Cement, sand and mineral packers still stack 50 kg sacks by hand. The work injures backs, and it is hard to find people for it. These plants need a four-axis column palletizing robot, with its gripper and the table it picks from, that fits beside an existing bagging line. It serves one pallet place on each side of the pick-up point. It works two shifts indoors, in dust, at 0 to 40 °C. The control cabinet stands apart and is not part of this task.

If power or air fails, neither the arm nor a gripped sack may fall.

We build about 60 machines a year. We are a packaging-machine works with cutting, fabrication, machining, coating and assembly. Foundries, forges, moulders, gear cutters, extruders and drive suppliers are all within reach.

| Need | Target or limit |
|---|---|
| Sack, filled | 50 kg, 600 × 400 × 150 mm, soft |
| Load at the wrist, gripper included | 100 kg |
| Rate | 300 sacks an hour |
| Pallets | 1,200 × 1,000 mm, 150 mm high |
| Stack, with pallet | up to 1,700 mm |
| Overall height | under 3.5 m |
| Robot's foot on the floor | within 850 × 850 mm |
| Mass, with table | at most 1,200 kg |
| Bagging line's belt | ends 500 mm above the floor |
| Tool face | ISO 9409-1-100-6-M8, for customers' own grippers |
| Supply | 380 V three-phase with neutral, 6.8 kW connected; air at 0.6 MPa |
| Cost to make, without cabinet | at most €16,000 |

# The design

**What the sacks and pallets ask**

Five 600 × 400 sacks fill a 1,200 × 1,000 layer. With the pallet's middle 1,150 mm from the slew axis and its long side across the arm, the sack centres of alternate layers lie 900 to 1,480 mm out. I give the wrist 665 to 1,565 mm. The pallets stand about 100° to either side of the pick point. That point is 29° off the middle of the slew, so the farther pallet is at 129° and its farthest sack at about 152°, inside a range of ±165°.

At 300 sacks an hour a cycle may last 12 s. I allow 0.8 s down to the table, 1 s to grip, 1 s up, 1.7 s round, 1.7 s down, 0.5 s to release and 2.5 s back, or 9.2 s. This needs about 90°/s of slew and 800 mm/s of lift.

**Holding a soft, dusty sack**

Suction cups leak on woven, dusty sacks, and side clamps let a soft sack sag out. I carry the sack from below on two combs of six 12 mm stainless tines, which swing shut under it. The table must let them in, so it has rollers. Rollers and tines share a pitch of 101.6 mm, which is eight pitches of 08B chain, so the short loops that drive roller from roller come out in whole links.

Two small cylinders press a rubber-faced plate on the sack with 320 N. With the sack's 490 N, each jaw carries 405 N. If all of that sits at the tips, 175 mm from the pivot, it asks 71 N·m, or about 102 N·m as the lift brakes from 800 mm/s in 45 mm. A 63 mm cylinder at 0.6 MPa gives 1,870 N on an 84 mm arm, or 157 N·m. Each tine then bends with 68 N × 175 mm = 11.8 N·m, about 70 MPa, and 100 MPa as the lift brakes. A pilot check valve in each cylinder's port keeps a shut jaw shut without air or hose.

The opening tines swing down to 332 mm below the tool face. To clear a 1,700 mm stack, the tool face must rise to 2,032 mm; on an empty pallet it goes down to 482 mm. The lift gives 398 to 2,203 mm, a working stroke of 1,805 mm.

**Lifting without a large motor**

Arm and carriage, with four rail clamps, come to an estimated 123 kg and the trolley to 17 kg. With 100 kg at the wrist that makes 240 kg, or 2,350 N. A ball screw loses on whirl: 32 mm thick, 2 m long and held firmly at one end, it is good for roughly 1,050 rpm, while 800 mm/s at 40 mm lead needs 1,200; a thicker one costs more than chains. A rack would put some 25 kg of motor and gearbox on the carriage and needs a long cut rack. The cost limit decides for two stock 12B chains on stock 26-tooth sprockets.

A 3.1 kW servo turns them through a 20:1 worm box. The box's 210 N·m on a 79 mm pitch radius gives 2,660 N. Without a counterweight only about 310 N would be left for acceleration. Two steel slabs, 330 × 220 × 85 mm each, make about 100 kg with their fittings and leave 1,290 N. Balancing the whole load would need slabs more than twice as long, and the column has no room for them.

The slabs run inside the column, so they set its size: 250 mm square with 8 mm walls. The sprockets put one chain run inside and one outside. The plain section tilts by 2.8 kN·m × 2.1 m / EI = 0.00037 rad, or 0.6 mm at the wrist, a little more with its windows. The column is two folded channels welded together, so the windows are cut while the sheet is flat.

The carriage has four size-30 guide blocks, 300 mm apart in height and 160 mm in width. The overhang puts 2.3 kN·m / 0.3 m / 2 = 3.8 kN on a block. Slewing at rated torque adds 1,100 N·m / 0.16 m / 2 = 3.4 kN.

With the drive alone, a failed brake, worm wheel or head shaft would drop the arm on anyone under it. Between the guide blocks, two clamps therefore sit on each lift rail. Springs shut them and air from the dump valve opens them, so they shut at every stop. To catch an arm that is already moving, they must brake with twice the full 2,350 N, or 4,700 N; at 1,300 N each they give 5,200 N. That leaves 2,850 N to slow 240 kg, or 11.9 m/s², which takes 27 mm from 800 mm/s once they have shut. The dump valve's pressure switch stops the lift before falling pressure lets them drag.

**Turning, reaching and the wrist**

Two bearings on a central post would block the way for the cables. A four-point slewing ring takes the tilting moment of about 3 kN·m and leaves its middle open. Its teeth are internal, which keeps the pinion inside the ring. A 2.3 kW servo, a 20:1 planetary box and 17 on 77 teeth make 90.6:1, so 1,500 rpm gives 99°/s. The box's 260 N·m becomes about 1,100 N·m at the ring after losses. Loaded at full reach the inertia is about 400 kg·m², so 90°/s takes 0.57 s. The pinion meets the ring over 38 mm; 6.1 kN there makes about 107 MPa at the tooth root, so the pinion is hardened 42CrMo4.

An arm that slides through the column would swing its tail over the operators' side. I fix the arm and run a trolley under it on two size-20 rails. A 750 W servo, a 10:1 right-angle box and an 8M belt give 580 N and could reach 1,200 mm/s. The loaded trolley would then hold 84 J, and a 130 J shock absorber stands at each end. The drive is set to 700 mm/s, which spares the wrist's bearing in a crash.

The wrist needs little torque: a 400 W servo through 100:1 gives 80 N·m and 180°/s. Tilt decides here. A hard slew stop throws 100 kg sideways with about 940 N, 0.28 m below the bearing, or 260 N·m. A size-40 strain wave unit has a crossed-roller bearing for 450 N·m. If the trolley brakes in the same stop, with its drive's peak of 1,500 N on 117 kg, the two, at right angles, make about 445 N·m.

**Making 60 a year**

Sixty sets do not pay for patterns and moulds on large parts that may still change. Base, column, arm and table are laser-cut, folded or sawn S235, welded and powder coated. Welding pulls them out of true, so the ring seat, rail pads, column foot and arm root are machined afterwards. Trolley and gripper plates are aluminium, because the drives carry them. The lift's shafts and hub and the tool flange are turned from C45. Motors, gearboxes, guides, chains, cylinders and rollers are bought.

**Leads and assembly**

Leads make a slack loop in the base, which takes the twist, and rise through a 64 mm hole in the turntable. Ducts on the column lead them up; a cable carrier follows the lift, a conduit arches to the trolley, and the gripper's hose and cable wind loosely round the wrist.

The ring goes on the base, then the turntable with its chain idler. The slew gearbox is screwed to an adapter plate, which is slid to set the backlash and then doweled. The column comes with the counterweight parked on two bolts. Head, chains, carriage, arm, wrist, gripper and table follow. The rail clamps slide on between the guide blocks, held open by air. Two hatches in the column's back reach the chain links and the weight's guides.

**Check against the brief**

- Sack: met. There is 434 mm between the levers and 197 mm under the raised pad. A rigid load wider than 434 mm will not fit.
- Wrist load of 100 kg: met by reckoning in normal moves, in slew stops and in a crash of the trolley at its set 700 mm/s, but not if a fault in the drive lets it run faster (see below). A joint stop of slew and trolley leaves the bearing almost no margin, so the trolley's braking force must be capped; then to be proved with a test weight.
- Rate: 9.2 s against 12 s by reckoning, and about 1 s more for the few sacks beyond 147°, where a limit sensor holds the slew to a quarter speed; to be tested with power and trolley speed capped.
- Pallets and stack: met; the jaws open clear above 1,870 mm.
- Height: met, 3,171 mm to the top of the lift motor.
- Foot: met, 740 mm square, with ten anchors.
- Mass: about 1,000 kg estimated; to be weighed.
- Belt: met; the roller tops are at 489 mm, 11 mm below it.
- Tool face: met; six M8 and an 8 mm dowel on a 100 mm circle, round a 63 mm recess.
- Supply: met with a cap, but missed if all motors run at their ratings. These add up to 6.75 kW, which leaves 50 W for losses and the 24 V loads. The controller therefore caps the four drives' joint draw, losses included, at 6 kW, at some cost in cycle time. With about 0.3 kW for the table's motor and 0.27 kW for the 24 V supply that makes 6.57 kW; the draw is to be measured.
- Power or air loss: all four servos have spring brakes, the check valves hold the jaws, and either chain, which breaks at 28.9 kN, can hold the arm. If a brake, worm wheel or head shaft fails, the rail clamps hold the arm's 2,350 N with 5,200 N, but only once a stop has shut them. If the worm wheel or head shaft breaks in work, nothing shuts them until the next stop, and the arm falls inside the fence. All this is to be tested, the clamps on greased and dusty rails, and also whether they keep their 0.5 MPa while the jaws draw air. So is the time they take to shut, as their air leaves by the long hose to the dump valve: a loose arm, with the counterweight still on its chains, gains 800 mm/s in 0.2 s. The fall in work stays open: a speed sensor on the arm that trips the dump valve, and quick-exhaust valves at the clamps, must be added.
- Dust, 0 to 40 °C and two shifts: the ring is sealed and the guide blocks have wipers. Heat and life aren't shown: worm box and motors at 40 °C, and the wear of guides and chains, have to be worked out; life is to be tested.
- Cost: not costed, so the €16,000 isn't shown until quotes and work times are added up. Stock chains, catalogue drives and welded plate serve it; the four rail clamps add to it.

Some weak spots stay open. A sack drops about 80 mm onto a clear layer and about 230 mm beside a full neighbour; the buyer has yet to say whether the sacks bear it. At least reach the open jaws pass the lift rails by only 6 mm, which the absorber uses up as it gives way, so the inner stop must move out by at least its stroke. Low down, the controller must keep the gripper off base and table. The lift's limit cams stand 55 mm before the buffers, and the drive should stop in 45 mm, which leaves little margin until it is measured; if it takes longer, the cams must move inward. The wrist hangs 80 mm outside its nearest guide blocks; that buys reach and loads those blocks with more than the payload. If the trolley ran into an absorber at its motor's full 1,200 mm/s, it would stop within 25 mm, at about 29 m/s². The 100 kg would then tilt the wrist's bearing with some 800 N·m, beyond its 450. The drive therefore holds the trolley to 700 mm/s, which makes it 9.8 m/s² and 100 kg × 9.8 m/s² × 0.28 m, or about 270 N·m. A fault in the drive could still let it crash faster, so absorbers with about 60 mm of stroke, for 340 N·m, must be fitted, and the outer stop moved in so that the guide blocks stay on their rails. The 580 mm from the nearest sack to the farthest then take about 1 s, less than the slewing.

The caps on power and on the trolley's speed and braking force are settings, made at commissioning.

design.py (build123d, millimetres) builds the pieces and their assembly, and ends with product, the parts list, where each made piece names the folder of its shop programs. Its other words: bodies: what moves as one, the first standing still; joins: how the copies of a body hold; joints: a tree, each at 0 in the pose drawn; stops: copies that meet at the end of a range; loops: pins that close a linkage; couples: gears, screws, belts and cables; cables: drawn only; order: each copy with the way it comes from, and how far; show: about six seconds of the product at work; stands: false if it is held, hung or bolted down; mounted: what a wall, door or bench holds; in_place: wound, tied or threaded where it sits; carries: the load of its use; yearly: how many are made in a year; spec: the ratings, loads, sizes and flows of such a product; drives: what moves each axis; tools: tool points with their payload; unit: two parts of one bought reducer or screw. Part 1 of 5:

FILE: design.py
"""Four-axis column palletizer with a tine gripper and its roller pick table."""

import math

from build123d import *


def grid(xs, ys):
    return [(x, y) for x in xs for y in ys]


def square(a, b=None, at=(0, 0)):
    """The four corners of an a x b hole pattern."""
    return grid((at[0] - a / 2, at[0] + a / 2), (at[1] - (b or a) / 2, at[1] + (b or a) / 2))


def polar(r, angle, at=(0, 0)):
    return at[0] + r * math.cos(math.radians(angle)), at[1] + r * math.sin(math.radians(angle))


def bolt_circle(d, count, start=0, at=(0, 0)):
    return [polar(d / 2, start + 360 * k / count, at) for k in range(count)]


def shifted(points, at):
    return [(at[0] + x, at[1] + y) for x, y in points]


def row(first, pitch, count, y=0):
    return [(first + pitch * k, y) for k in range(count)]


# ---- Standards
CLEAR = {3: 3.4, 4: 4.5, 5: 5.5, 6: 6.6, 8: 9, 10: 11, 12: 13.5, 16: 17.5}  # ISO 273, medium
PITCH = {3: 0.5, 4: 0.7, 5: 0.8, 6: 1, 8: 1.25, 10: 1.5, 12: 1.75, 16: 2}
CAP_HEAD = {4: 7, 5: 8.5, 6: 10, 8: 13, 10: 16, 12: 18, 16: 24}  # ISO 4762
HEX_HEAD = {10: (16, 6.4), 12: (18, 7.5), 16: (24, 10)}  # ISO 4017
BUTTON_HEAD = {3: (5.7, 1.65), 4: (7.6, 2.2), 5: (9.5, 2.75), 6: (10.5, 3.3), 8: (14, 4.4)}  # ISO 7380
SUNK_HEAD = 2.24  # ISO 10642, times the thread
COUNTERBORE = {6: (11, 6.5), 8: (15, 9), 16: (26, 17)}
KEYS = {14: (5, 2, 2.3), 19: (6, 2.5, 2.8), 20: (6, 2.5, 2.8), 22: (6, 2.5, 2.8), 28: (8, 3, 3.3), 32: (10, 3, 3.3)}  # DIN 6885: width, stand-out, hub groove
B6004 = (20, 27, 42, 12)  # bore, inner ring, outside, width
DOWEL_L, DOWEL_SEAT, SMALL_DOWEL_L, SMALL_SEAT = 24, 13, 14, 8  # blind on both sides, so that none can walk out, except in the gearbox adapter, which is reamed through
DOWEL_OVER, DOWEL_EASE = 0.015, 0.05  # ISO 2338 m6, driven into holes reamed H7; the piece that comes off is reamed larger
LEAD = 0.5  # lead-in on seats, spigots and shaft ends
PLAY = 0.04  # off the shaft in a pilot or slip fit
GRIP = 0.02  # of a bearing in its seat
RUN = 0.1  # between the parts of a bought unit
GROMMET_LIP = 2
FACING = 2  # stock on the faces that set the robot's geometry

# ---- Base
FLOOR_W, FLOOR_T = 740, 20
ANCHOR_D, ANCHOR_SPAN = 18, 678
ANCHORS = [p for s in (-1, 1) for p in (*row(-ANCHOR_SPAN / 2, ANCHOR_SPAN / 3, 4, s * ANCHOR_SPAN / 2), (s * ANCHOR_SPAN / 2, 0))]
BASE_W, BASE_WALL, BASE_Z = 600, 8, 277
BASE_TOP_W, BASE_TOP_T, BASE_OPENING = 610, 20, 340
BASE_H = BASE_Z - BASE_TOP_T - FLOOR_T
BASE_DRAINS = bolt_circle(564, 4, 45)  # hold the plate while its seat is cut, and later let spent grease off
FRONT_PORT, SIDE_PORT = (116, 97), (80, 140)  # diameter, height over the floor plate
RIBS, RIB_FIRST, RIB_IN, RIB_L, RIB_T = 8, 22.5, 178, 92, 10  # each port lies between two, and a hand passes
PANEL_W, PANEL_T, PANEL_WINDOW, PANEL_SCREWS = 190, 4, 150, square(170)  # the sockets face outward, over a window in the rear wall
SOCKET_AT, SOCKET_CUT, SOCKET_SCREWS = grid((-42, 42), (22,)), (66, 35), square(83, 32)  # size 10B heavy-duty bulkhead housings, upright, 41 apart for levers and fingers
SOCKET_DEPTH, AIR_INLET_AT, AIR_INLET_D = 46, (0, -52), 16
DUMP_AT, DUMP_H, DUMP_SCREWS, DUMP_GLAND = (-200, 0), 48, grid((-18, 18), (-20,)), (-48, -52)  # lockable dump valve, beside them
BASE_EARTH, CLIP_AT = (0, -70), (30, 11)  # both point to +y; the clip's screw from its lug
POST_ANGLE, POST_R, POST_D, POST_W, POST_H = -36, 316, 30, 60, 121
POST_BUFFER_Z, POST_SENSORS, SLEW_BUFFER = 104, (83, 106), (30, 30, 8)  # home and limit sensor; the buffer's diameter, height and stud

# ---- Slew: a ring of the size 013.30.500, ordered with 77 internal teeth; 20:1 planetary gearbox, 130 mm servo
RING_OD, RING_SPLIT, RING_GAP, RING_H, RING_STEP, RING_BALL = 602, 500, 2, 70, 10, 30
RING_SEAT, INNER_SEAT, OUTER_SEAT = 2, RING_SPLIT - RING_GAP + 0.2, RING_OD + 0.2  # depth and diameters of its pilots
RING_Z = BASE_Z - RING_SEAT
RING_BOLTS = 20
INNER_BOLTS, OUTER_CIRCLE = bolt_circle(434, RING_BOLTS, 9), 566
OUTER_BOLTS = bolt_circle(OUTER_CIRCLE, RING_BOLTS, 9)
MODULE, RING_TEETH, PINION_TEETH, BACKLASH = 5, 77, 17, 0.15
PINION_X = MODULE * (RING_TEETH - PINION_TEETH) / 2
PINION_OD, PINION_W, PINION_BORE, PINION_DROP = MODULE * (PINION_TEETH + 2), 50, 32, 28
KEYWAY_R = 0.5  # against cracks in the quench
TURNTABLE_D, TURNTABLE_T = 614, 20
BORE_X, TURNTABLE_BORE = 18, 64  # the leads' way, clear of the chains
ACCESS_AT, ACCESS_D = polar(208, 54), 60  # comes over each of the fixed ring's screws in turn, and over its teeth for greasing
ADAPTER_X, ADAPTER, GEAR_WINDOW = 6, (140, 220, 12), 114  # carries the gearbox; it is slid to set the backlash, then reamed and doweled
ADAPTER_SCREWS, ADAPTER_DOWELS = square(90, 180, (ADAPTER_X, 0)), grid((ADAPTER_X,), (-90, 90))
SCREEN_X, SCREEN_W, SCREEN_H, SCREEN_FOOT, SCREEN_T = -17, 120, 175, 30, 3  # cable guard between leads and chains
SCREEN_SCREWS, BUNDLE_Z, BUNDLE_D = grid((-20,), (-45, 45)), 15, 52
COLUMN_EARTH = (115, -205)
TURNTABLE_Z = RING_Z + RING_STEP + RING_H - RING_SEAT
DECK_Z = TURNTABLE_Z + TURNTABLE_T
HOME_NOTCH = (20, 3)
DOG_T, DOG_W, DOG_IN, DOG_TIP = 15, 40, 264, 348
DOG_ARC = 33  # the limit sensor sees it 19 degrees before the buffer, and the drive needs 13 to slow down
DOG_BOLTS = [polar(OUTER_CIRCLE / 2, s * 180 / RING_BOLTS) for s in (-3, -1, 1, 3)]
PLANET_W, PLANET_H, PLANET_FLANGE, PLANET_PILOT, PLANET_SCREWS, SLEW_RATIO = 115, 149, 22, 110, bolt_circle(130, 4, 45), 20
SLEW_RANGE = 165

# ---- Servos: flange, spigot, bolt circle, screw, shaft, shaft length, body length, whole length
SERVO_130 = (130, 110, 145, 8, 22, 57, 205, 268)
SERVO_80 = (80, 70, 90, 6, 19, 35, 106, 127)
SERVO_60 = (60, 50, 70, 5, 14, 30, 95, 119)
SERVO_FLANGE, SERVO_SHOULDER = {130: 14, 80: 8, 60: 8}, 4
SLEW_SOCKETS, LIFT_SOCKETS = (153, 228), (77, 228)  # power and encoder, from the flange

COLUMN_X, COLUMN_W, COLUMN_T, COLUMN_R, COLUMN_SEAM = -50, 250, 8, 10, 25
FOOT_T, FOOT_R, FOOT_W, FOOT_BACK = 20, 262, 360, 83
COLUMN_Z, CAP_Z = DECK_Z + FOOT_T, 2918
COLUMN_H = CAP_Z - COLUMN_Z
FACE_X = COLUMN_X - COLUMN_W / 2
FOOT_BOLTS, FOOT_DOWELS = grid((-140, -80, 60), (-156, 156)), grid((-110,), (-160, 160))
IDLER_WINDOW = (70, 210)
CABLE_PORT = (12, 107, 44, 94)  # x, height, width and length, under the ducts
MOTOR_PORT = (-70, 50, 40)  # y, height, diameter
HATCH, HATCH_FROM_WEIGHT = (200, 150), 260  # in the back, over and under the parked counterweight: for the chains' connecting links and the guides
HATCH_COVER, HATCH_SCREWS = (240, 190, 2), square(220, 170)
PARKING_Y, STOWED = 75, grid((88,), (107, 152))  # two bolts park the counterweight through the back; in service they are stowed at the foot
PAD_Z, PAD_L, PAD_W, PAD_T = 405, 2410, 40, 12
CAP_T, HEAD_T, HEAD_X, HEAD_W, CHAIN_NOTCH = 12, 15, (-210, 95), 300, (-22, 62)
HEAD_Z = CAP_Z + CAP_T + HEAD_T
HEAD_SCREWS, HEAD_DOWELS = [(45, -90), (45, 0), (45, 90), (-50, 108), (-140, 108)], [(5, -90), (-95, 108)]
DUCT_W, DUCT_H, DUCT_T, DUCT_BRIM, DUCT_Z = 76, 35, 2, 57, COLUMN_Z + 10
FRONT_DUCT_L, REAR_DUCT_L = 2450, 1370
FRONT_DUCT_SCREWS = grid([25 + k * (FRONT_DUCT_L - 50) / 5 for k in range(6)], (-49, 49))
REAR_DUCT_SCREWS = grid([25 + k * (REAR_DUCT_L - 50) / 3 for k in range(4)], (-49, 49))

# ---- Linear guides: rail width, height, hole pitch, screw, counterbore and its depth; block width, height, length, hole pattern, screw depth; the rail's end
HG30 = (28, 26, 80, 8, 14, 12, 60, 45, 97, (40, 40), 10, 40)
HG20 = (20, 17.5, 60, 5, 9.5, 8.5, 44, 30, 78, (36, 32), 6, 20)
LIFT_RAIL_Z, LIFT_RAIL_HOLES, LIFT_RAIL_Y = 410, 30, 80
REACH_RAIL_X, REACH_RAIL_HOLES, REACH_RAIL_Y = -1288, 20, 78

# ---- Lift: size-75 worm box, two 12B-1 chains on stock sprockets
WORM_CENTRES, WORM_HALF, WORM_TOP, WORM_W, WORM_HUB, WORM_BORE, WORM_FLANGE, LIFT_RATIO = 75, 86, 119, 112, 120, 28, 129, 20
SPROCKET_X, WORM_Y, SPROCKET_Z = -116, -90, HEAD_Z + WORM_HALF
WORM_FEET = square(120, 90)
CHAIN_12B, CHAIN_08B = (19.05, 12.07, 11.7, 16.1, 1.85), (12.7, 8.51, 7.8, 11.8, 1.5)  # ISO 606: pitch, roller, inside, plate height, plate
SPROCKET_TEETH, LIFT_LINKS, CHAIN_Y, TOOTH_W, TOOTH_RELIEF = 26, 133, 17.5, 11, (9.5, 2.5)  # ISO 606 side relief: height, width
SPROCKET_R = CHAIN_12B[0] / 2 / math.sin(math.pi / SPROCKET_TEETH)
SPROCKET_OD, SPROCKET_HUB, SPROCKET_BORE, SPROCKET_L, SPROCKET_W = 166, 95, 32, 2 * CHAIN_Y, 2 * CHAIN_Y + TOOTH_W
WHEEL_BORE, WHEEL_SCREWS, IDLER_HUB = 60, bolt_circle(76, 4, 45), 92  # the idler: two plate wheels on one hub
IDLER_Z = SPROCKET_Z - LIFT_LINKS * CHAIN_12B[0]
SHAFT_COLLAR, SHAFT_FRONT, SHAFT_SEAT, SHAFT_END, SHAFT_FILLET = 42, WORM_Y - WORM_HUB / 2 + 1, 50, 92, 0.8
SHAFT_KEYS = ((WORM_BORE, 90, WORM_Y), (SPROCKET_BORE, 63, SPROCKET_L - SPROCKET_W / 2))  # shaft, key length, place
PILLOW_Y, PILLOW_BORE, PILLOW_AXIS, PILLOW_FOOT, PILLOW_SCREWS = 70, 25, 36.5, (140, 38, 16), grid((-52.5, 52.5), (0,))  # self-aligning UCP205
PILLOW_SET_Z, SHIM_T = 15.5, 0.5  # shimmed to the shaft as the worm box holds it, and found sideways in its slots
RISER = (PILLOW_FOOT[0], 40, WORM_HALF - PILLOW_AXIS - SHIM_T)
IDLER_SPACER = (26, 20.2, 12)
FORK_Y, FORK_T, FORK_W, FORK_H, FORK_FOOT, FORK_SLOT = SPROCKET_W / 2 + IDLER_SPACER[2] + 0.2, 8, 80, 165, 70, 70
FORK_SCREWS, TAKE_UP_Y, AXLE_L = grid((-25, 25), (50,)), 62, 150
CLAMP_L, CLAMP_W, CLAMP_H, CLAMP_GROOVE, KEEPER_T = 90, 114, 46, (23, 17.3), 8
CLAMP_PITCH_LINE = 37
CLAMP_SCREWS, CLAMP_PEG, CLAMP_PEGS = square(60, 86), (6.8, 11), grid((-CHAIN_12B[0], 0, CHAIN_12B[0]), (-CHAIN_Y, CHAIN_Y))
CLAMP_Z, WEIGHT_Z = IDLER_Z + 65.5 * CHAIN_12B[0], IDLER_Z + 72.5 * CHAIN_12B[0]
SLAB_L, SLAB_W, SLAB_T, SLAB_SCREWS = 330, 220, 85, (-70, 70)  # counterweight, 102 kg: fills the column, and clears cap and idler with the buffers squeezed
WEIGHT_CLAMP_X = SPROCKET_X + SPROCKET_R - CLAMP_PITCH_LINE
SLAB_THROUGH, SLAB_TAPPED = [p for p in CLAMP_SCREWS if p[0] * p[1] > 0], [p for p in CLAMP_SCREWS if p[0] * p[1] < 0]  # each slab's two screws go into the other
GUIDE_L, GUIDE_W, GUIDE_T, GUIDE_OUT = COLUMN_W - 2 * COLUMN_T - 2, 80, 10, 7  # a strip on each end of each slab, which comes out by the hatch
GUIDE_SLEEVE = (6.2, 8, GUIDE_T, 16, 1.5)
GUIDE_SCREWS = grid((0,), SLAB_SCREWS)
TOP_BUFFERS, TOP_BUFFER, FOOT_BUFFER_X, FOOT_BUFFER = grid((-195,), (-46, 46)), (30, 30, 8), -237, (50, 50, 10)  # diameter, height, stud

# ---- Carriage: its plates lie with x upward from the arm's middle
ARM_Z = 1450
CARRIAGE_X, CARRIAGE_T, CARRIAGE_W = FACE_X - PAD_T - HG30[7], 20, 280
CARRIAGE_LOW, CARRIAGE_HIGH, CARRIAGE_EAR = -180, 240, 340
CARRIAGE_DATUM = 3  # a shoulder for the near blocks
LIFT_BLOCKS = grid((-125, 175), (-LIFT_RAIL_Y, LIFT_RAIL_Y))
RAIL_CLAMPS = grid((-15, 88), (-LIFT_RAIL_Y, LIFT_RAIL_Y))  # between the blocks, with ports under and over the arm's side tube
RAIL_CLAMP, RAIL_CLAMP_PORT = (60, 90, 41), (55, 30)  # length, width, height under the adapter plate; the ports' reach to each side, and their height
LIFT_BLOCK_SCREWS = [p for at in LIFT_BLOCKS + RAIL_CLAMPS for p in square(*HG30[9], at)]
CARRIAGE_CLAMP_SCREWS = [(CLAMP_Z - ARM_Z + x, y) for x, y in CLAMP_SCREWS]
ROOT_BOLTS, ROOT_DOWELS = grid((-140, -30, 88), (-125, 125)), grid((-85,), (-125, 125))
LIFT_STOPS = (COLUMN_Z + FOOT_BUFFER[1] - ARM_Z - CARRIAGE_LOW, CAP_Z - TOP_BUFFER[1] - CLAMP_Z - CLAMP_L / 2)  # where the buffers are touched
OVERTRAVEL, CAM_LEAD = 60, 55  # from the working stroke's ends, and from the limit cams, to the buffers; the drive needs 45 to stop from full speed
LIFT_DOWN, LIFT_UP = LIFT_STOPS[0] + OVERTRAVEL, LIFT_STOPS[1] - OVERTRAVEL
CARRIER_X, CARRIER_Y, CARRIER_W, CARRIER_D, CARRIER_T = -228, 266, 100, 40, 6  # stands off, so that the open gripper turns past it
CARRIER_PITCH, CARRIER_LINKS, CARRIER_END_L = 43, (15, 5, 12), 60  # links on the fixed side, in the bend, on the moving side
CARRIER_R = CARRIER_PITCH / 2 / math.sin(math.pi / 2 / CARRIER_LINKS[1])
CARRIER_MOVING_Z, CARRIER_EARS = 1520, (-60, 60)
CARRIER_FIXED_Z = CARRIER_MOVING_Z + (CARRIER_LINKS[0] - CARRIER_LINKS[2]) * CARRIER_PITCH
CARRIER_BEND_Z = CARRIER_MOVING_Z - (CARRIER_END_L + CARRIER_D) / 2 - CARRIER_LINKS[2] * CARRIER_PITCH
CARRIER_SPACER = (20, 12, CARRIER_Y - (CARRIER_D + CARRIAGE_W) / 2 - CARRIER_T)
CARRIER_PLATE_SCREWS = (1590, 1650)
CARRIER_POST_X, CARRIER_POST_T, CARRIER_POST_H = -62, 6, 90
CARRIER_POST_SCREWS = grid((-98,), (-25, 25))
CAM_X, CAM = -140, (24, 12, 90)
CAM_Z = (CARRIER_MOVING_Z + LIFT_STOPS[0] + CAM_LEAD - CAM[2], CARRIER_MOVING_Z + LIFT_STOPS[1] - CAM_LEAD)

# ---- Arm: x from the face of its root plate, z from its middle
ROOT_T, ROOT_LOW, ROOT_GAP = 20, -160, 3  # set toward the near side: side tube and carrier plate each pass by this gap
ROOT_EDGE = -CARRIAGE_W / 2 - ROOT_GAP
ROOT_X = CARRIAGE_X - CARRIAGE_T - ROOT_T
ARM_L, ARM_W, ARM_H, ARM_WALL, ARM_TOP_T = 1258, 220, 210, 5, 10
ARM_IN, ARM_TOP = ARM_W / 2 - ARM_WALL, ARM_H / 2
RAIL_PLATE_T, RAIL_PLATE_Z, RAIL_SEAT, RAIL_SLOT = 15, -89, 2, (-1355, -16, 120)
RAIL_PLATE_TIES = grid((-1150, -800, -450, -100), (-97, 97))  # hold the plate while its seats are cut, and later take cable ties
HOSE_GLANDS = grid((-20, -48), (-80,))  # to the filter-regulator and back
WINDOWS, WINDOW, WINDOW_Z = (-1043, -160), (130, 68), 59  # service windows in the far wall
COVER, COVER_SCREWS = (170, 88, 2), square(150, 60)
SIDE_TUBE_X, SIDE_TUBE_L, SIDE_TUBE, SIDE_TUBE_Z = -13, 200, (50, 3), 52
SHIELD_X, SHIELD_W, SHIELD_LOW, SHIELD_EAR, SHIELD_T = 85, 128, -148, 17, 4
REGULATOR_AT, REGULATOR_SCREWS = (210, 62), grid((-13, 13), (0,))
CONDUIT_AT, CONDUIT_PLATE, CONDUIT_D, CONDUIT_BORE = (-825, 60), (140, 80, 10), 54, 40
CONDUIT_PLATE_SCREWS, CONDUIT_SCREWS = square(116, 56), square(56)
ARM_GLANDS, REACH_HOME = grid((-1036, -1006), (78,)), (-288, -47)
BOX_AT, BOX_W, BOX_D, BOX_H, BOX_T = (-49, 18), 132, 116, 243, 2
BOX_SCREWS, BOX_PORT = square(80, BOX_D + 32, (-6, 0)), (-8, 14, 64, 56)
BOX_GLANDS, LID_SCREWS = [*grid((-45, -15, 15, 45), (50, 85)), (0, 20)], grid((-40, 40), (BOX_H - 14,))
BOX_EARTH, CLINCH_HOLE = (-45, -35), 5.4
LID_WINDOW, LID_WINDOW_AT, LID_BUTTON_AT, LID_BUTTON_D = (72, 36), (0, 170), (12, 108), 22.5
PANE, PANE_SCREWS = (100, 50, 3), grid((-44, 44), (0,))
BOARD, BOARD_Z, BOARD_SCREWS, STANDOFF_L = (110, 100, 1.6), 162, square(100, 90), 12

# ---- Reach: 10:1 right-angle gearbox, HTD 8M belt 30 wide
PULLEY_X, BELT_IDLER_X, BELT_Z, BELT_W, BELT_T = -1298, -170, 64, 30, 2.3
PULLEY_TEETH, PULLEY_OD, PULLEY_W, PULLEY_HUB, PULLEY_BORE, PULLEY_RIM = 30, 75, 36, 11, 20, (84, 2)
BEVEL_W, BEVEL_H, BEVEL_AXIS, BEVEL_FLANGE, BEVEL_PILOT, BEVEL_SCREWS, REACH_RATIO = 84, 92, 48, 52, 56, bolt_circle(76, 4, 45), 10
STUD_FLANGE, STUD_SHOULDER, STUD_SLOT = (44, 12), 26, 30
JACK_LUG, JACK_GAP = (10, 30, 20), 32
STOP_LUG, STOP_Y, STOP_Z = (12, 72, 48), -52, -50
ABSORBER_D, ABSORBER_L, ABSORBER_STROKE, ABSORBER_CAP, ABSORBER_OUT = 25, 90, 25, (16, 8), 43  # M25 x 1.5; its cap stands so far out of the lug
REACH, REACH_IN, REACH_OUT = 1440, 665, 1565  # the wrist's radius: as drawn; least, where the open jaws still turn past the lift rails; most

# ---- Trolley and wrist: x and y from the wrist axis
TROLLEY_T = 20
TROLLEY_Z = ARM_Z + RAIL_PLATE_Z + RAIL_SEAT - HG20[7] - TROLLEY_T
TROLLEY_OUTLINE = [(200, -104), (200, 124), (-90, 124), (-165, 262), (-230, 262), (-230, 120), (-60, -104)]
TROLLEY_EARTH, TROLLEY_PORT, TROLLEY_PORT_D = (-190, 120), (125, 8), 40  # the wrist motor's leads run under the trolley and come up here
LEAD_CLIP, LEAD_CLIPS = (17, 7, 20, 11), [((30, 95), 0), ((142, 78), -90), ((-112, 85), 90)]  # opening: from the screw, height, size; screws and turns
REACH_BLOCKS = grid((80, 170), (-REACH_RAIL_Y, REACH_RAIL_Y))
REACH_BLOCK_SCREWS = [p for at in REACH_BLOCKS for p in square(*HG20[9], at)]
BELT_POST_X, BELT_POST_W, BELT_POST_T, BELT_POST_H = 125, 70, 15, 209
BELT_POST_Y = -PULLEY_OD / 2 - BELT_T - BELT_POST_T / 2
BELT_POST_SCREWS, BELT_CLAMP, BELT_CLAMP_SCREWS = (-18, 18), (70, 56, 10), square(44)
BOOM_BLOCK_AT, BOOM_BLOCK, BOOM_SCREWS = (-198, 215), (60, 90, 40), grid((0,), (-32, 32))
BOOM_L, BOOM, BOOM_CONDUIT = 237, (100, 40, 4), -142
WAVE_OD, WAVE_BODY, WAVE_PILOT, WAVE_H, WAVE_FLANGE, WRIST_RATIO = 160, 127, 110, 66, 16, 100  # size-40 strain wave unit, chosen for its bearing
WAVE_SCREWS, WAVE_OUTPUT_SCREWS, WAVE_RECESS, WAVE_SEAT = bolt_circle(144, 8, 22.5), bolt_circle(68, 8), 32, 4.5
GENERATOR_Z = (TROLLEY_T - SERVO_60[5] - 1, TROLLEY_T - SERVO_SHOULDER)  # clamped between its end washer and the rotor's shoulder
NECK_D, NECK_BORE, NECK_L, NECK_WEB, NECK_RIM, NECK_SCREWS, SPIGOT_H = 100, 86, 66, 14, 12, bolt_circle(112, 12, 15), 3
FLANGE_D, FLANGE_T, FLANGE_BORE = 125, 16, 50
TOOL_RECESS, TOOL_SCREWS, TOOL_DOWEL = (63, 6.5), bolt_circle(100, 6, 30), [(50, 0)]  # ISO 9409-1-100-6-M8: a flat face with a 63 H7 recess
SPIGOT_SEAT, SPIGOT_BORE, SPIGOT_L = 56, 46, (10, 6)  # the gripper's centring ring: in its plate, in the flange
TOOL_Z = TROLLEY_Z - WAVE_H - NECK_L - FLANGE_T
WRIST_RANGE = 180

# ---- Gripper: z from the tool face
BEAM_L, BEAM_W, BEAM_SCREWS = 340, 35, (-130, 0, 130)
PIVOT_Y, PIVOT_Z, CHEEK_T, CHEEK_RIM, CHEEK_WAIST = 235, -65, 20, 24, -52  # 434 between the levers and 197 under the pad, for 50 kg sacks
HAND_PLATE = (336, 2 * PIVOT_Y + BEAM_W, 12)
BEAM_Z = -HAND_PLATE[2] - BEAM_W / 2
BUSH, BUSH_OVER = (25, 30, CHEEK_T, 38, 3), 0.04  # flanged sintered bronze bush, r7 in H7
JAW_BAR_D, JAW_BAR_L, COMB_DROP, JAW_SWING, JAW_STROKE = 25, 550, 90, 48, 75
TINES, TINE_PITCH, TINE_D, TINE_DROP, TINE_REACH, TINE_BEND = 6, 101.6, 12, 195, 175, 36
TINE_HOLE = TINE_D + 0.1
TINE_X = [(k - (TINES - 1) / 2) * TINE_PITCH for k in range(TINES)]
LEVER_T, LEVER_R, LEVER_BACK, CRANK_R = 20, 22, 4, 17  # the levers are set back from the bag
LEVER_X = BEAM_L / 2 + CHEEK_T + BUSH[4] + 0.2
CRANK_PIN = (-JAW_STROKE / 2, JAW_STROKE / 2 / math.tan(math.radians(JAW_SWING / 2)))
RAM_L, RAM_EYE, RAM_EYE_D, RAM_PIN = 350, 24, 34, 16
RAM_X, RAM_Z = LEVER_X + LEVER_T + RAM_EYE / 2 + 0.5, PIVOT_Z + CRANK_PIN[1]
RAM_TAIL_Y = -PIVOT_Y + JAW_STROKE / 2 + RAM_L
RAM_BORE, RAM_D, RAM_PORTS, RAM_BOSS, RAM_ELBOW = 63, 68, (42, 208), 36, 46
G_QUARTER = (13.2, 1.34, 8)  # the port's thread: diameter, pitch, length
TAIL_PIN, TAIL_COLLAR, TAIL_BORE, TAIL_EAR = 18, 36, 10.5, 22
TAIL_SHOULDER = RAM_X - RAM_EYE / 2 - 0.2 - BEAM_L / 2 - CHEEK_T
TAIL_L = TAIL_SHOULDER + RAM_EYE + 0.5
PRESS_X, PRESS_Z, PRESS_STROKE, PRESS_ROD, PRESS_SCREWS = 128, -39, 115, 10, square(32.5)  # hold-down: ISO 21287, bore 32, let through the plate
PRESS_PORTS, PRESS_WINDOW = (12, PRESS_STROKE + 34), (52, 70, -9)  # the window's size, and its middle from the cylinder's
PRESS_HAT, PRESS_HAT_SCREWS = (54, 88, 26, 3), grid((0,), (-60, 60))  # bracket: length, width inside, brim, thickness
PRESS_PLATE, PRESS_PAD_T = (310, 160, 22, 3), 5  # length, width, rim, thickness; its rubber facing
VALVES_AT, VALVE_SCREWS, BAG_SENSOR_AT = (0, -134), grid((-30, 30), (8,)), (0, 140)

# ---- Pick table: x along the flow, from its middle
TABLE_AT, TABLE_TURN, TABLE_L, TABLE_W, TABLE_H = (-1247, -624), -8, 950, 800, 345
LEG, TABLE_FOOT, TABLE_RAIL = (80, 3), (120, 8), (50, 70, 3)
ROLLERS, ROLLER_D, ROLLER_TEETH, ROLLER_ROWS, SIDE_Y = 9, 50, 14, (332, 358), 386
ROLLER_X = [(k - (ROLLERS - 1) / 2) * TINE_PITCH for k in range(ROLLERS)]
SIDE_T, SIDE_H, SIDE_TAB = 6, 100, 40
SHELF, SHELF_Z, GEARMOTOR_H, GEARMOTOR_FEET = (230, 230, 8), TABLE_FOOT[1] + TABLE_RAIL[1], 70, square(130, 80)
SHELF_SLOT, SHELF_EARTH = 17, (98, -90)  # the motor slides to tighten its chain
CHAIN_CASE, CASE_HOLE = (80, 30, 2), 70
DRIVE_LINKS, DRIVE_ANGLE = 31, 2 * 360 / ROLLER_TEETH
GEARMOTOR_X, GEARMOTOR_Y, GEARMOTOR_Z = ROLLER_X[-1] - polar(DRIVE_LINKS * CHAIN_08B[0], DRIVE_ANGLE)[0], 252, SHELF_Z + SHELF[2] + GEARMOTOR_H
ROLLER_Z = GEARMOTOR_Z + polar(DRIVE_LINKS * CHAIN_08B[0], DRIVE_ANGLE)[1]
GUARD_SCREWS, STRIP_SCREWS = grid((-270, 270), (60,)), grid((ROLLER_X[-2],), (22, 72))
GUARD_Z, GUARD_H, GUARD_W, GUARD_T = 390, 120, 78, 1.5
ROLLER_END, ROLLER_HUB, GUARD_WALL_Y, GUARD_WALL_X = 310, 36, 318, -452
HUB_NOTCH = ROLLER_HUB + 6
PAN_T, PAN_SCREWS, PAN_SLOT = 2, square(5 * TINE_PITCH, 744), (312, ROLLER_ROWS[0] + 1, 110, 22)
RIVET_NUT, RIVET_SINK = (9, 14), 1.5
STRIP, STRIP_SENSOR_Z = (38, 174, 6), 156
LIP, LIP_Z, END_STOP = (40, 4), 460, (290, 5, 320)  # end stop: height, thickness, lower edge


# ======== Features

CUT = Mode.SUBTRACT
UP, DOWN, EAST, WEST, NORTH, SOUTH = (0, 0, 1), (0, 0, -1), (1, 0, 0), (-1, 0, 0), (0, 1, 0), (0, -1, 0)
STANDING = (Align.CENTER, Align.CENTER, Align.MIN)


def block(x0, x1, y0, y1, z0, z1, mode=Mode.ADD):
    with Locations(((x0 + x1) / 2, (y0 + y1) / 2, (z0 + z1) / 2)):
        Box(abs(x1 - x0), abs(y1 - y0), abs(z1 - z0), mode=mode)


def barrel(d, z0, z1, points=((0, 0),), plane=Plane.XY, mode=Mode.ADD):
    with Locations(*[plane.location * Pos(x, y, min(z0, z1)) for x, y in points]):
        Cylinder(d / 2, abs(z1 - z0), align=STANDING, mode=mode)


def holes(points, d, mouth, end, plane=Plane.XY, lead=0):
    """Holes from the face at mouth to the depth end, with a 45 degree lead-in or countersink."""
    barrel(d, mouth, end, points, plane, CUT)
    if lead:
        with Locations(*[plane.location * Pos(x, y, mouth) * Rot(180 * (end < mouth), 0, 0) for x, y in points]):
            Cone(d / 2 + lead, d / 2, lead, align=STANDING, mode=CUT)


def sunk_holes(points, size, mouth, end, plane=Plane.XY):
    holes(points, CLEAR[size], mouth, end, plane, (SUNK_HEAD * size - CLEAR[size]) / 2)


def counterbored(points, size, mouth, end):
    holes(points, CLEAR[size], mouth, end)
    holes(points, COUNTERBORE[size][0], mouth, mouth + math.copysign(COUNTERBORE[size][1], end - mouth))


def keyed_bore(d, z0, z1, plane=Plane.XY):
    """A bore with its DIN 6885 groove toward x."""
    width, _, groove = KEYS[d]
    holes([(0, 0)], d, z0, z1, plane)
    with Locations(plane.location * Pos((d / 2 + groove) / 2, 0, (z0 + z1) / 2)):
        Box(d / 2 + groove, width, abs(z1 - z0), mode=CUT)


def keyed_shaft(d, z0, z1):
    """The shaft end of a bought drive, with its key toward x."""
    width, proud, _ = KEYS[d]
    barrel(d - PLAY / 2, z0, z1)
    block(0, d / 2 + proud, PLAY / 4 - width / 2, width / 2 - PLAY / 4, z0 + 3, z1 - 6)


def section(points, lead=()):
    """Half the section of a turned piece from (diameter, z) corners; those numbered in lead are chamfered."""
    with BuildSketch(Plane.XZ) as half:
        outline = Polygon(*[(d / 2, z) for d, z in points], align=None)
        if lead:
            chamfer([outline.vertices().sort_by_distance((points[k][0] / 2, points[k][1], 0))[0] for k in lead], LEAD)
    return half.sketch


def folded(points, t, r, plane=Plane.XY):
    """The section of a bent sheet: the corners of one face, with the metal t thick to their left and bends of r inside."""
    ways = [(Vector(b) - Vector(a)).normalized() for a, b in zip(points, points[1:])]
    left = [Vector(-w.Y, w.X) for w in ways]
    across = [left[0], *((a + b) / (1 + a.dot(b)) for a, b in zip(left, left[1:])), left[-1]]
    near, far = [Vector(p) for p in points], [Vector(p) + t * n for p, n in zip(points, across)]
    with BuildSketch(plane) as strip:
        Polygon(*near, *far[::-1], align=None)
        for k in range(1, len(ways)):
            inner, outer = (far[k], near[k]) if ways[k - 1].cross(ways[k]).Z > 0 else (near[k], far[k])
            fillet(strip.vertices().sort_by_distance(inner)[0], r)
            fillet(strip.vertices().sort_by_distance(outer)[0], r + t)
    return strip.sketch


def gear_outline(teeth, tip, root, thinner):
    """20 degree involute teeth between two radii, the first on x."""
    pitch = MODULE * teeth / 2
    base = pitch * math.cos(math.radians(20))
    involute = lambda r: math.tan(a := math.acos(min(base / r, 1))) - a
    half = lambda r: math.degrees((math.pi * MODULE / 2 - thinner) / 2 / pitch + involute(pitch) - involute(r))
    low = max(root, base)
    radii = [low + (tip - low) * (k / 4) ** 1.5 for k in range(5)]
    with BuildSketch() as wheel:
        with BuildLine():
            for k in range(teeth):
                a, b = 360 * k / teeth, 360 * (k + 1) / teeth
                for side in (-1, 1):
                    Spline(*[polar(r, a + side * half(r)) for r in radii])
                    if root < base:
                        Line(polar(root, a + side * half(low)), polar(low, a + side * half(low)))
                ThreePointArc(polar(tip, a - half(tip)), polar(tip, a), polar(tip, a + half(tip)))
                ThreePointArc(polar(root, a + half(low)), polar(root, (a + b) / 2), polar(root, b - half(low)))
        make_face()
    return wheel.sketch


def sprocket_gap(chain, teeth, tip):
    """One ISO 606 tooth gap on x: tip, end of the roller's seat, root; and the radii of seat and flank."""
    pitch, roller = chain[:2]
    r = pitch / 2 / math.sin(math.pi / teeth)
    seat, flank, wrap = roller / 2 + 0.1, 1.5 * pitch, 68
    end, pole = polar(seat, 180 - wrap, (r, 0)), Vector(polar(seat + flank, 180 - wrap, (r, 0)))
    turn = math.acos((tip**2 + pole.length**2 - flank**2) / (2 * tip * pole.length))
    return polar(tip, math.degrees(math.atan2(pole.Y, pole.X) - turn)), end, (r - seat, 0), seat, flank


def sprocket_outline(chain, teeth, tip):
    top, end, root, _, flank = sprocket_gap(chain, teeth, tip)
    with BuildSketch() as wheel:
        with BuildLine():
            for k in range(teeth):
                at = lambda p, side=1, step=0: Vector(p[0], side * p[1]).rotate(Axis.Z, 360 * (k + step) / teeth)
                ThreePointArc(at(end, -1), at(root), at(end))
                RadiusArc(at(end), at(top), -flank)
                RadiusArc(at(top), at(top, -1, 1), -tip)
                RadiusArc(at(top, -1, 1), at(end, -1, 1), -flank)
        make_face()
    return wheel.sketch


def make_plate(length, width, t, corner=0, through=()):
    """A plain plate about its middle; through: (points, diameter) for each kind of hole."""
    with BuildPart() as plate:
        with BuildSketch():
            RectangleRounded(length, width, corner) if corner else Rectangle(length, width)
        extrude(amount=t)
        for points, d in through:
            holes(points, d, t, 0)
    return plate.part


def make_box_tube(length, w, h, wall):
    with BuildPart() as tube:
        with BuildSketch(Plane.YZ):
            RectangleRounded(w, h, 2 * wall)
            RectangleRounded(w - 2 * wall, h - 2 * wall, wall, mode=CUT)
        extrude(amount=length / 2, both=True)
    return tube.part


def make_sleeve(d, bore, length, lead=(0, 1, 2, 3)):
    with BuildPart() as sleeve:
        revolve(section([(bore, 0), (d, 0), (d, length), (bore, length)], lead), Axis.Z)
    return sleeve.part


def make_end_washer(d, size, t):
    return make_sleeve(d, CLEAR[size], t, ())


# ======== Base


def earth_holes(x, y):
    """For an earth lug, and for the clip that holds its wire where that twists with the slew."""
    return [(x, y), (x - CLIP_AT[1], y + CLIP_AT[0])]


def make_floor_plate():
    return make_plate(FLOOR_W, FLOOR_W, FLOOR_T, 12, [(ANCHORS, ANCHOR_D), (earth_holes(*BASE_EARTH), 5)])


def make_base_front():
    return make_plate(BASE_W, BASE_H, BASE_WALL, through=[([(0, FRONT_PORT[1] - BASE_H / 2)], FRONT_PORT[0])])


def make_base_back():
    with BuildPart() as wall:
        with BuildSketch():
            Rectangle(BASE_W, BASE_H)
            RectangleRounded(PANEL_WINDOW, PANEL_WINDOW, 10, mode=CUT)
        extrude(amount=BASE_WALL)
        holes(PANEL_SCREWS, 6, BASE_WALL, 0)
        holes(shifted(DUMP_SCREWS, DUMP_AT), 5, BASE_WALL, 0)
    return wall.part


def make_base_side():
    return make_plate(BASE_W - 2 * BASE_WALL, BASE_H, BASE_WALL, through=[([(0, SIDE_PORT[1] - BASE_H / 2)], SIDE_PORT[0])])


def make_base_rib():
    return make_plate(RIB_L, BASE_H, RIB_T)


def make_base_top():
    with BuildPart() as top:
        with BuildSketch():
            RectangleRounded(BASE_TOP_W, BASE_TOP_W, 6)
            Circle(BASE_OPENING / 2, mode=CUT)
        extrude(amount=BASE_TOP_T)
        holes([(0, 0)], INNER_SEAT, BASE_TOP_T, BASE_TOP_T - RING_SEAT, lead=LEAD)  # seat and pilot of the toothed ring
        holes(INNER_BOLTS, 16, BASE_TOP_T, 0)
        holes(BASE_DRAINS, CLEAR[8], BASE_TOP_T, 0)
    return top.part


def make_stop_post():
    with BuildPart() as post:
        with BuildSketch():
            Rectangle(POST_D, POST_W)
        extrude(amount=POST_H)
        for end in (-1, 1):
            holes([(0, POST_BUFFER_Z)], SLEW_BUFFER[2], end * POST_W / 2, end * (POST_W / 2 - 16), Plane.XZ)
        holes(grid((0,), POST_SENSORS), 12, POST_D / 2, -POST_D / 2, Plane.YZ)  # M12 x 1
    return post.part


def make_socket_bracket():
    with BuildPart() as bracket:
        with BuildSketch():
            RectangleRounded(PANEL_W, PANEL_W, 6)
            with Locations(*SOCKET_AT):
                RectangleRounded(*SOCKET_CUT, 2, rotation=90, mode=CUT)
        extrude(amount=PANEL_T)
        holes([(x + v, y + u) for x, y in SOCKET_AT for u, v in SOCKET_SCREWS], 4, PANEL_T, 0)
        holes([AIR_INLET_AT, DUMP_GLAND], AIR_INLET_D + 0.2, PANEL_T, 0)
        holes(PANEL_SCREWS, CLEAR[6], PANEL_T, 0)
    return bracket.part


# ======== Turntable

FORK_HOLES = [(SPROCKET_X + x, side * (FORK_Y + y)) for side in (-1, 1) for x, y in FORK_SCREWS]
TAKE_UP_HOLES = grid((SPROCKET_X,), (-TAKE_UP_Y, TAKE_UP_Y))
TURNTABLE_GROOVE = RING_SPLIT - 20


def make_turntable():
    with BuildPart() as table:
        with BuildSketch():
            Circle(TURNTABLE_D / 2)
            with Locations((PINION_X, 0)):
                RectangleRounded(GEAR_WINDOW, GEAR_WINDOW, 10, mode=CUT)  # the drive lifts out with its pinion
            with PolarLocations(TURNTABLE_D / 2, 1, POST_ANGLE):
                RectangleRounded(2 * HOME_NOTCH[1], HOME_NOTCH[0], 2, mode=CUT)  # home mark
        extrude(amount=TURNTABLE_T)
        seat = [(TURNTABLE_GROOVE, 0), (OUTER_SEAT + 2 * LEAD, 0), (OUTER_SEAT, LEAD), (OUTER_SEAT, RING_SEAT), (TURNTABLE_GROOVE, RING_SEAT)]
        revolve(section(seat), Axis.Z, mode=CUT)  # seat and pilot of the outer ring
        holes([(BORE_X, 0)], TURNTABLE_BORE, TURNTABLE_T, 0)
        holes([ACCESS_AT], ACCESS_D, TURNTABLE_T, 0)
        holes(shifted(ADAPTER_SCREWS, (PINION_X, 0)), 12, TURNTABLE_T, 0)
        holes(shifted(ADAPTER_DOWELS, (PINION_X, 0)), 8, TURNTABLE_T, TURNTABLE_T - SMALL_SEAT, lead=LEAD)
        holes([*earth_holes(*COLUMN_EARTH), *shifted(SCREEN_SCREWS, (SCREEN_X, 0))], 5, TURNTABLE_T, 0)
        holes(OUTER_BOLTS, CLEAR[16], TURNTABLE_T, 0)
        holes(FOOT_BOLTS, 16, TURNTABLE_T, 0)
        holes(FOOT_DOWELS, 12, TURNTABLE_T, TURNTABLE_T - DOWEL_SEAT, lead=LEAD)
        holes(FORK_HOLES, 10, TURNTABLE_T, 0)
        holes(TAKE_UP_HOLES, CLEAR[10], TURNTABLE_T, 0)
    return table.part


def make_gearbox_adapter():
    t = ADAPTER[2]
    with BuildPart() as plate:
        with BuildSketch():
            with Locations((ADAPTER_X, 0)):
                RectangleRounded(*ADAPTER[:2], 10)
        extrude(amount=t)
        holes([(0, 0)], PLANET_PILOT, t, 0, lead=LEAD)
        holes(PLANET_SCREWS, CLEAR[10], t, 0)
        holes(ADAPTER_SCREWS, CLEAR[12], t, 0)
        holes(ADAPTER_DOWELS, 8 + DOWEL_EASE, t, 0, lead=LEAD)
    return plate.part


def make_cable_guard():
    """Stands between the leads and the chains, and carries the leads' clamp; x from its face on their side."""
    t = SCREEN_T
    with BuildPart() as guard:
        extrude(folded([(-SCREEN_FOOT, 0), (0, 0), (0, SCREEN_H)], t, t, Plane.XZ), SCREEN_W / 2, both=True)
        holes(SCREEN_SCREWS, CLEAR[5], t, 0)
        holes([(0, BUNDLE_Z)], CLEAR[6], 0, -t, Plane.YZ)
    return guard.part


def make_stop_dog():
    """Its sector is the cam of the slew's limit sensor, and its finger meets the buffers."""
    with BuildPart() as dog:
        with BuildSketch() as outline:
            Circle(TURNTABLE_D / 2)
            with Locations((DOG_TIP / 2, 0)):
                Rectangle(DOG_TIP, DOG_W)
            Polygon((0, 0), polar(TURNTABLE_D, -DOG_ARC), polar(TURNTABLE_D, DOG_ARC), align=None, mode=Mode.INTERSECT)
            Circle(DOG_IN, mode=CUT)
            fillet(outline.vertices().filter_by(lambda v: abs(v.Y) > 1), 5)
        extrude(amount=DOG_T)
        holes(DOG_BOLTS, CLEAR[16], DOG_T, 0)
    return dog.part


def make_slew_pinion():
    with BuildPart() as pinion:
        root = PINION_OD / 2 - 2.25 * MODULE
        with BuildSketch() as teeth:
            add(gear_outline(PINION_TEETH, PINION_OD / 2, root, BACKLASH))
            fillet(teeth.vertices().filter_by(lambda v: math.hypot(v.X, v.Y) < root + 0.1), MODULE / 2)
        extrude(amount=PINION_W)
        keyed_bore(PINION_BORE, PINION_W, 0)
        fillet(pinion.edges().filter_by(Axis.Z).sort_by_distance((PINION_BORE / 2 + 2 * KEYS[PINION_BORE][2], 0, 0))[:2], KEYWAY_R)
        holes([(0, 0)], PINION_BORE, PINION_W, 0, lead=LEAD)
    return pinion.part


def make_pinion_washer():
    return make_end_washer(48, 12, 6)


# ======== Column


def make_column_front():
    """The channel that carries the rails."""
    h = COLUMN_W / 2
    with BuildPart() as channel:
        extrude(folded([(COLUMN_SEAM, h), (-h, h), (-h, -h), (COLUMN_SEAM, -h)], COLUMN_T, COLUMN_R), COLUMN_H, dir=UP)
        with BuildSketch(Plane.YZ.offset(-h)):
            RectangleRounded(IDLER_WINDOW[0], 2 * IDLER_WINDOW[1], 15)
        extrude(amount=COLUMN_T, mode=CUT)
        duct_holes(0)
        holes([(x - COLUMN_X, CARRIER_FIXED_Z - COLUMN_Z + z) for x, z in CARRIER_POST_SCREWS], 8, -h, COLUMN_T - h, Plane.XZ)
    return channel.part


HATCH_Z = (WEIGHT_Z - HATCH_FROM_WEIGHT, WEIGHT_Z + HATCH_FROM_WEIGHT)


def make_column_back():
    h = COLUMN_W / 2
    with BuildPart() as channel:
        extrude(folded([(COLUMN_SEAM, -h), (h, -h), (h, h), (COLUMN_SEAM, h)], COLUMN_T, COLUMN_R), COLUMN_H, dir=UP)
        with BuildSketch(Plane.XZ):
            with Locations((CABLE_PORT[0] - COLUMN_X, CABLE_PORT[1])):
                SlotOverall(CABLE_PORT[3], CABLE_PORT[2], rotation=90)
        extrude(amount=h, both=True, mode=CUT)
        holes([MOTOR_PORT[:2]], MOTOR_PORT[2], h, h - COLUMN_T, Plane.YZ)
        with BuildSketch(Plane.YZ.offset(h)):
            with Locations(*[(0, z - COLUMN_Z) for z in HATCH_Z]):
                RectangleRounded(*HATCH[::-1], 20)
        extrude(amount=-COLUMN_T, mode=CUT)
        holes([(y, middle - COLUMN_Z + z) for middle in HATCH_Z for z, y in HATCH_SCREWS], 5, h, h - COLUMN_T, Plane.YZ)
        holes(grid((-PARKING_Y, PARKING_Y), (WEIGHT_Z - COLUMN_Z,)), CLEAR[12], h, h - COLUMN_T, Plane.YZ)
        holes(STOWED, 12, h, h - COLUMN_T, Plane.YZ)
        duct_holes(1)
    return channel.part


def make_column_cover():
    return make_plate(*HATCH_COVER, 8, [(HATCH_SCREWS, CLEAR[5])])


def duct_holes(back):
    for screws, side in ((FRONT_DUCT_SCREWS, 1), (REAR_DUCT_SCREWS, -1)):
        points = [(x - COLUMN_X, DUCT_Z - COLUMN_Z + z) for z, x in screws if (x > 0) == back]
        holes(points, 5, side * COLUMN_W / 2, side * (COLUMN_W / 2 - COLUMN_T), Plane.XZ)


def make_column_foot():
    with BuildPart() as foot:
        with BuildSketch() as outline:
            Circle(FOOT_R)
            with Locations((FOOT_BACK - FOOT_R, 0)):
                Rectangle(2 * FOOT_R, FOOT_W, mode=Mode.INTERSECT)
            fillet(outline.vertices().filter_by_position(Axis.X, -FOOT_R + 10, FOOT_R), 10)
            with Locations((COLUMN_X, 0)):
                RectangleRounded(COLUMN_W - 2 * COLUMN_T, COLUMN_W - 2 * COLUMN_T, COLUMN_R, mode=CUT)  # the counterweight goes in here
            with Locations((SPROCKET_X, 0)):
                RectangleRounded(SPROCKET_OD + 14, IDLER_WINDOW[0], 8, mode=CUT)
        extrude(amount=FOOT_T)
        holes(FOOT_BOLTS, CLEAR[16], FOOT_T, 0)
        holes(FOOT_DOWELS, 12 + DOWEL_EASE, 0, DOWEL_SEAT, lead=LEAD)
        holes([(FOOT_BUFFER_X, 0)], FOOT_BUFFER[2], FOOT_T, 0)
    return foot.part


def rail_holes(guide, count):
    return row(guide[11], guide[2], count)


def rail_length(guide, count):
    return 2 * guide[11] + guide[2] * (count - 1)


def make_rail_pad():
    with BuildPart() as pad:
        with BuildSketch():
            Rectangle(PAD_L, PAD_W, align=(Align.MIN, Align.CENTER))
        extrude(amount=PAD_T)
        block(0, PAD_L, -PAD_W / 2, -HG30[0] / 2, PAD_T, PAD_T + FACING)  # the rail's datum shoulder
        holes(shifted(rail_holes(HG30, LIFT_RAIL_HOLES), (LIFT_RAIL_Z - PAD_Z, 0)), 8, PAD_T, 0)
    return pad.part


def make_limit_cam():
    return make_plate(CAM[2], CAM[0], CAM[1])


def head_outline():
    with BuildSketch() as outline:
        with Locations((sum(HEAD_X) / 2, 0)):
            RectangleRounded(HEAD_X[1] - HEAD_X[0], HEAD_W, 5)
        with Locations((HEAD_X[0], 0)):
            RectangleRounded(2 * (CHAIN_NOTCH[0] - HEAD_X[0]), CHAIN_NOTCH[1], 8, mode=CUT)
    return outline.sketch


def make_column_cap():
    with BuildPart() as cap:
        extrude(head_outline(), CAP_T)
        holes(HEAD_SCREWS, 10, CAP_T, 0)
        holes(HEAD_DOWELS, 8, CAP_T, CAP_T - SMALL_SEAT, lead=LEAD)
        holes(TOP_BUFFERS, TOP_BUFFER[2], CAP_T, 0)
    return cap.part


def make_duct(length, screws):
    w = DUCT_W / 2 - DUCT_T
    with BuildPart() as duct:
        hat = [(-DUCT_BRIM, 0), (-w, 0), (-w, DUCT_H - DUCT_T), (w, DUCT_H - DUCT_T), (w, 0), (DUCT_BRIM, 0)]
        extrude(folded(hat, DUCT_T, 2 * DUCT_T, Plane.YZ), length, dir=EAST)
        holes(screws, CLEAR[5], DUCT_T, 0)
    return duct.part


def make_front_duct():
    return make_duct(FRONT_DUCT_L, FRONT_DUCT_SCREWS)


def make_rear_duct():
    return make_duct(REAR_DUCT_L, REAR_DUCT_SCREWS)


CARRIER_POST_Y = CARRIER_Y + 2 * CARRIER_R + CARRIER_D / 2 - COLUMN_W / 2


def make_carrier_post():
    """Holds the fixed end of the cable carrier off the column's far side; y from that side."""
    t, far = CARRIER_POST_T, CARRIER_POST_Y + CARRIER_POST_T
    with BuildPart() as post:
        hook = [(CARRIER_POST_SCREWS[0][0] - 18, 0), (CARRIER_POST_X, 0), (CARRIER_POST_X, far), (CARRIER_X + CARRIER_EARS[0] - 14, far)]
        extrude(folded(hook, t, t), CARRIER_POST_H / 2, both=True)
        holes(CARRIER_POST_SCREWS, CLEAR[8], 0, -t, Plane.XZ)
        holes(CARRIER_POST_SCREWS, 16, -far, t - far, Plane.XZ)  # for the driver
        holes([(CARRIER_X + x, 0) for x in CARRIER_EARS], 6, -far, t - far, Plane.XZ)
    return post.part


# ======== Lift drive

HEAD_SUNK = shifted(WORM_FEET, (SPROCKET_X, WORM_Y))


def make_head_plate():
    with BuildPart() as plate:
        extrude(head_outline(), HEAD_T)
        holes(HEAD_SCREWS, CLEAR[10], HEAD_T, 0)
        holes(HEAD_DOWELS, 8 + DOWEL_EASE, 0, SMALL_SEAT, lead=LEAD)
        holes(shifted(PILLOW_SCREWS, (SPROCKET_X, PILLOW_Y)), 10, HEAD_T, 0)
        sunk_holes(HEAD_SUNK, 10, 0, HEAD_T)
    return plate.part


def make_bearing_block():
    """Raises the pillow block to the worm box's axis."""
    return make_plate(*RISER, through=[(PILLOW_SCREWS, CLEAR[10])])

SHAFT_STEPS = [(WORM_BORE - PLAY / 2, SHAFT_FRONT, WORM_Y + WORM_HUB / 2), (SHAFT_COLLAR, WORM_Y + WORM_HUB / 2, -SPROCKET_W / 2),
               (SPROCKET_BORE - PLAY / 2, -SPROCKET_W / 2, SHAFT_SEAT), (PILLOW_BORE - PLAY / 2, SHAFT_SEAT, SHAFT_END)]
SHAFT_TAP = 26


def key_outline(d, length, z):
    """A DIN 6885 A key, on the floor of its groove in the shaft."""
    width = KEYS[d][0]
    with BuildSketch(Plane.YZ.offset(d / 2 - width / 2)) as key:
        with Locations((0, z)):
            SlotOverall(length, width, rotation=90)
    return key.sketch


def make_head_shaft():
    with BuildPart() as shaft:
        corners = [(0, SHAFT_FRONT), *[(d, z) for d, z0, z1 in SHAFT_STEPS for z in (z0, z1)], (0, SHAFT_STEPS[-1][2])]
        revolve(section(corners, (1, 6, 8)), Axis.Z)
        fillet([shaft.edges().sort_by_distance((corners[k][0] / 2, 0, corners[k][1])).filter_by(GeomType.CIRCLE)[0] for k in (2, 5, 7)], SHAFT_FILLET)
        for key in SHAFT_KEYS:
            extrude(key_outline(*key), 10, dir=EAST, mode=CUT)
        holes([(0, 0)], 10, SHAFT_FRONT, SHAFT_FRONT + SHAFT_TAP)
    return shaft.part


def make_shaft_washer():
    return make_end_washer(40, 10, 5)


IDLER_BORE = 36


def bearing_seats(width):
    """Two 6004 seats with a shoulder between them."""
    holes([(0, 0)], IDLER_BORE, width / 2, -width / 2)
    for side in (-1, 1):
        holes([(0, 0)], B6004[2] - GRIP, side * width / 2, side * (width / 2 - B6004[3]), lead=LEAD)


HUB_OUTLINE = [(0, SPROCKET_W / 2), (WHEEL_BORE - PLAY, SPROCKET_W / 2), (WHEEL_BORE - PLAY, SPROCKET_W / 2 - TOOTH_W), (IDLER_HUB, SPROCKET_W / 2 - TOOTH_W)]


def make_idler_hub():
    with BuildPart() as hub:
        revolve(section([*HUB_OUTLINE, *[(d, -z) for d, z in HUB_OUTLINE[::-1]]], (1, 6)), Axis.Z)
        bearing_seats(SPROCKET_W)
        holes(WHEEL_SCREWS, 6, HUB_OUTLINE[-1][1], -HUB_OUTLINE[-1][1])
    return hub.part


def make_idler_axle():
    with BuildPart() as axle:
        d = B6004[0]
        revolve(section([(0, -AXLE_L / 2), (d, -AXLE_L / 2), (d, AXLE_L / 2), (0, AXLE_L / 2)], (1, 2)), Axis.Z)
        holes(grid((0,), (-TAKE_UP_Y, TAKE_UP_Y)), 10, d / 2, -d / 2, Plane.XZ)
    return axle.part


def make_idler_spacer():
    return make_sleeve(*IDLER_SPACER, ())


def make_idler_bracket():
    with BuildPart() as bracket:
        extrude(folded([(0, FORK_H), (0, 0), (FORK_FOOT, 0)], FORK_T, COLUMN_R, Plane.YZ), FORK_W / 2, both=True)
        with BuildSketch(Plane.XZ):
            with Locations((0, FORK_H)):
                SlotOverall(2 * FORK_SLOT, B6004[0] + 0.3, rotation=90)
        extrude(amount=-FORK_T, mode=CUT)
        holes([*FORK_SCREWS, (0, TAKE_UP_Y - FORK_Y)], CLEAR[10], FORK_T, 0)
    return bracket.part


def make_chain_clamp():
    """Three pegs stand between the rollers of each chain, and bear on their whole width."""
    with BuildPart() as clamp:
        with BuildSketch():
            Rectangle(CLAMP_L, CLAMP_W)
        extrude(amount=CLAMP_H)
        with BuildSketch(Plane.XY.offset(CLAMP_H)):
            with Locations((0, -CHAIN_Y), (0, CHAIN_Y)):
                Rectangle(CLAMP_L, CLAMP_GROOVE[0])
            with Locations(*CLAMP_PEGS):
                Rectangle(*CLAMP_PEG, mode=CUT)
        extrude(amount=-CLAMP_GROOVE[1], mode=CUT)
        holes(CLAMP_SCREWS, CLEAR[8], CLAMP_H, 0)
    return clamp.part


def make_chain_keeper():
    return make_plate(CLAMP_L, CLAMP_W, KEEPER_T, 4, [(CLAMP_SCREWS, 8)])


def make_weight_slab():
    """Its face at z = 0 lies on the chain clamp."""
    with BuildPart() as slab:
        with BuildSketch():
            Rectangle(SLAB_L, SLAB_W)
        extrude(amount=SLAB_T)
        counterbored(SLAB_THROUGH, 8, SLAB_T, 0)
        holes(SLAB_TAPPED, 8, 0, SLAB_T)
        holes(SLAB_TAPPED, CLEAR[8], SLAB_T, 26)
        holes(grid((0,), (-PARKING_Y, PARKING_Y)), 12, SLAB_T, SLAB_T - 30)
        for end in (-1, 1):
            holes([(y, SLAB_T / 2) for y in SLAB_SCREWS], 6, end * SLAB_L / 2, end * (SLAB_L / 2 - 16), Plane.YZ)
    return slab.part


def make_weight_guide():
    """About its screws; x toward the column's wall."""
    with BuildPart() as guide:
        with BuildSketch():
            with Locations(((SLAB_T - GUIDE_W) / 2 + GUIDE_OUT, 0)):
                RectangleRounded(GUIDE_W, GUIDE_L, COLUMN_R + 4)
        extrude(amount=GUIDE_T)
        holes(GUIDE_SCREWS, GUIDE_SLEEVE[1] + 0.2, GUIDE_T, 0)
    return guide.part


# ======== Carriage


CARRIAGE_SHOULDER = -LIFT_RAIL_Y - HG30[6] / 2
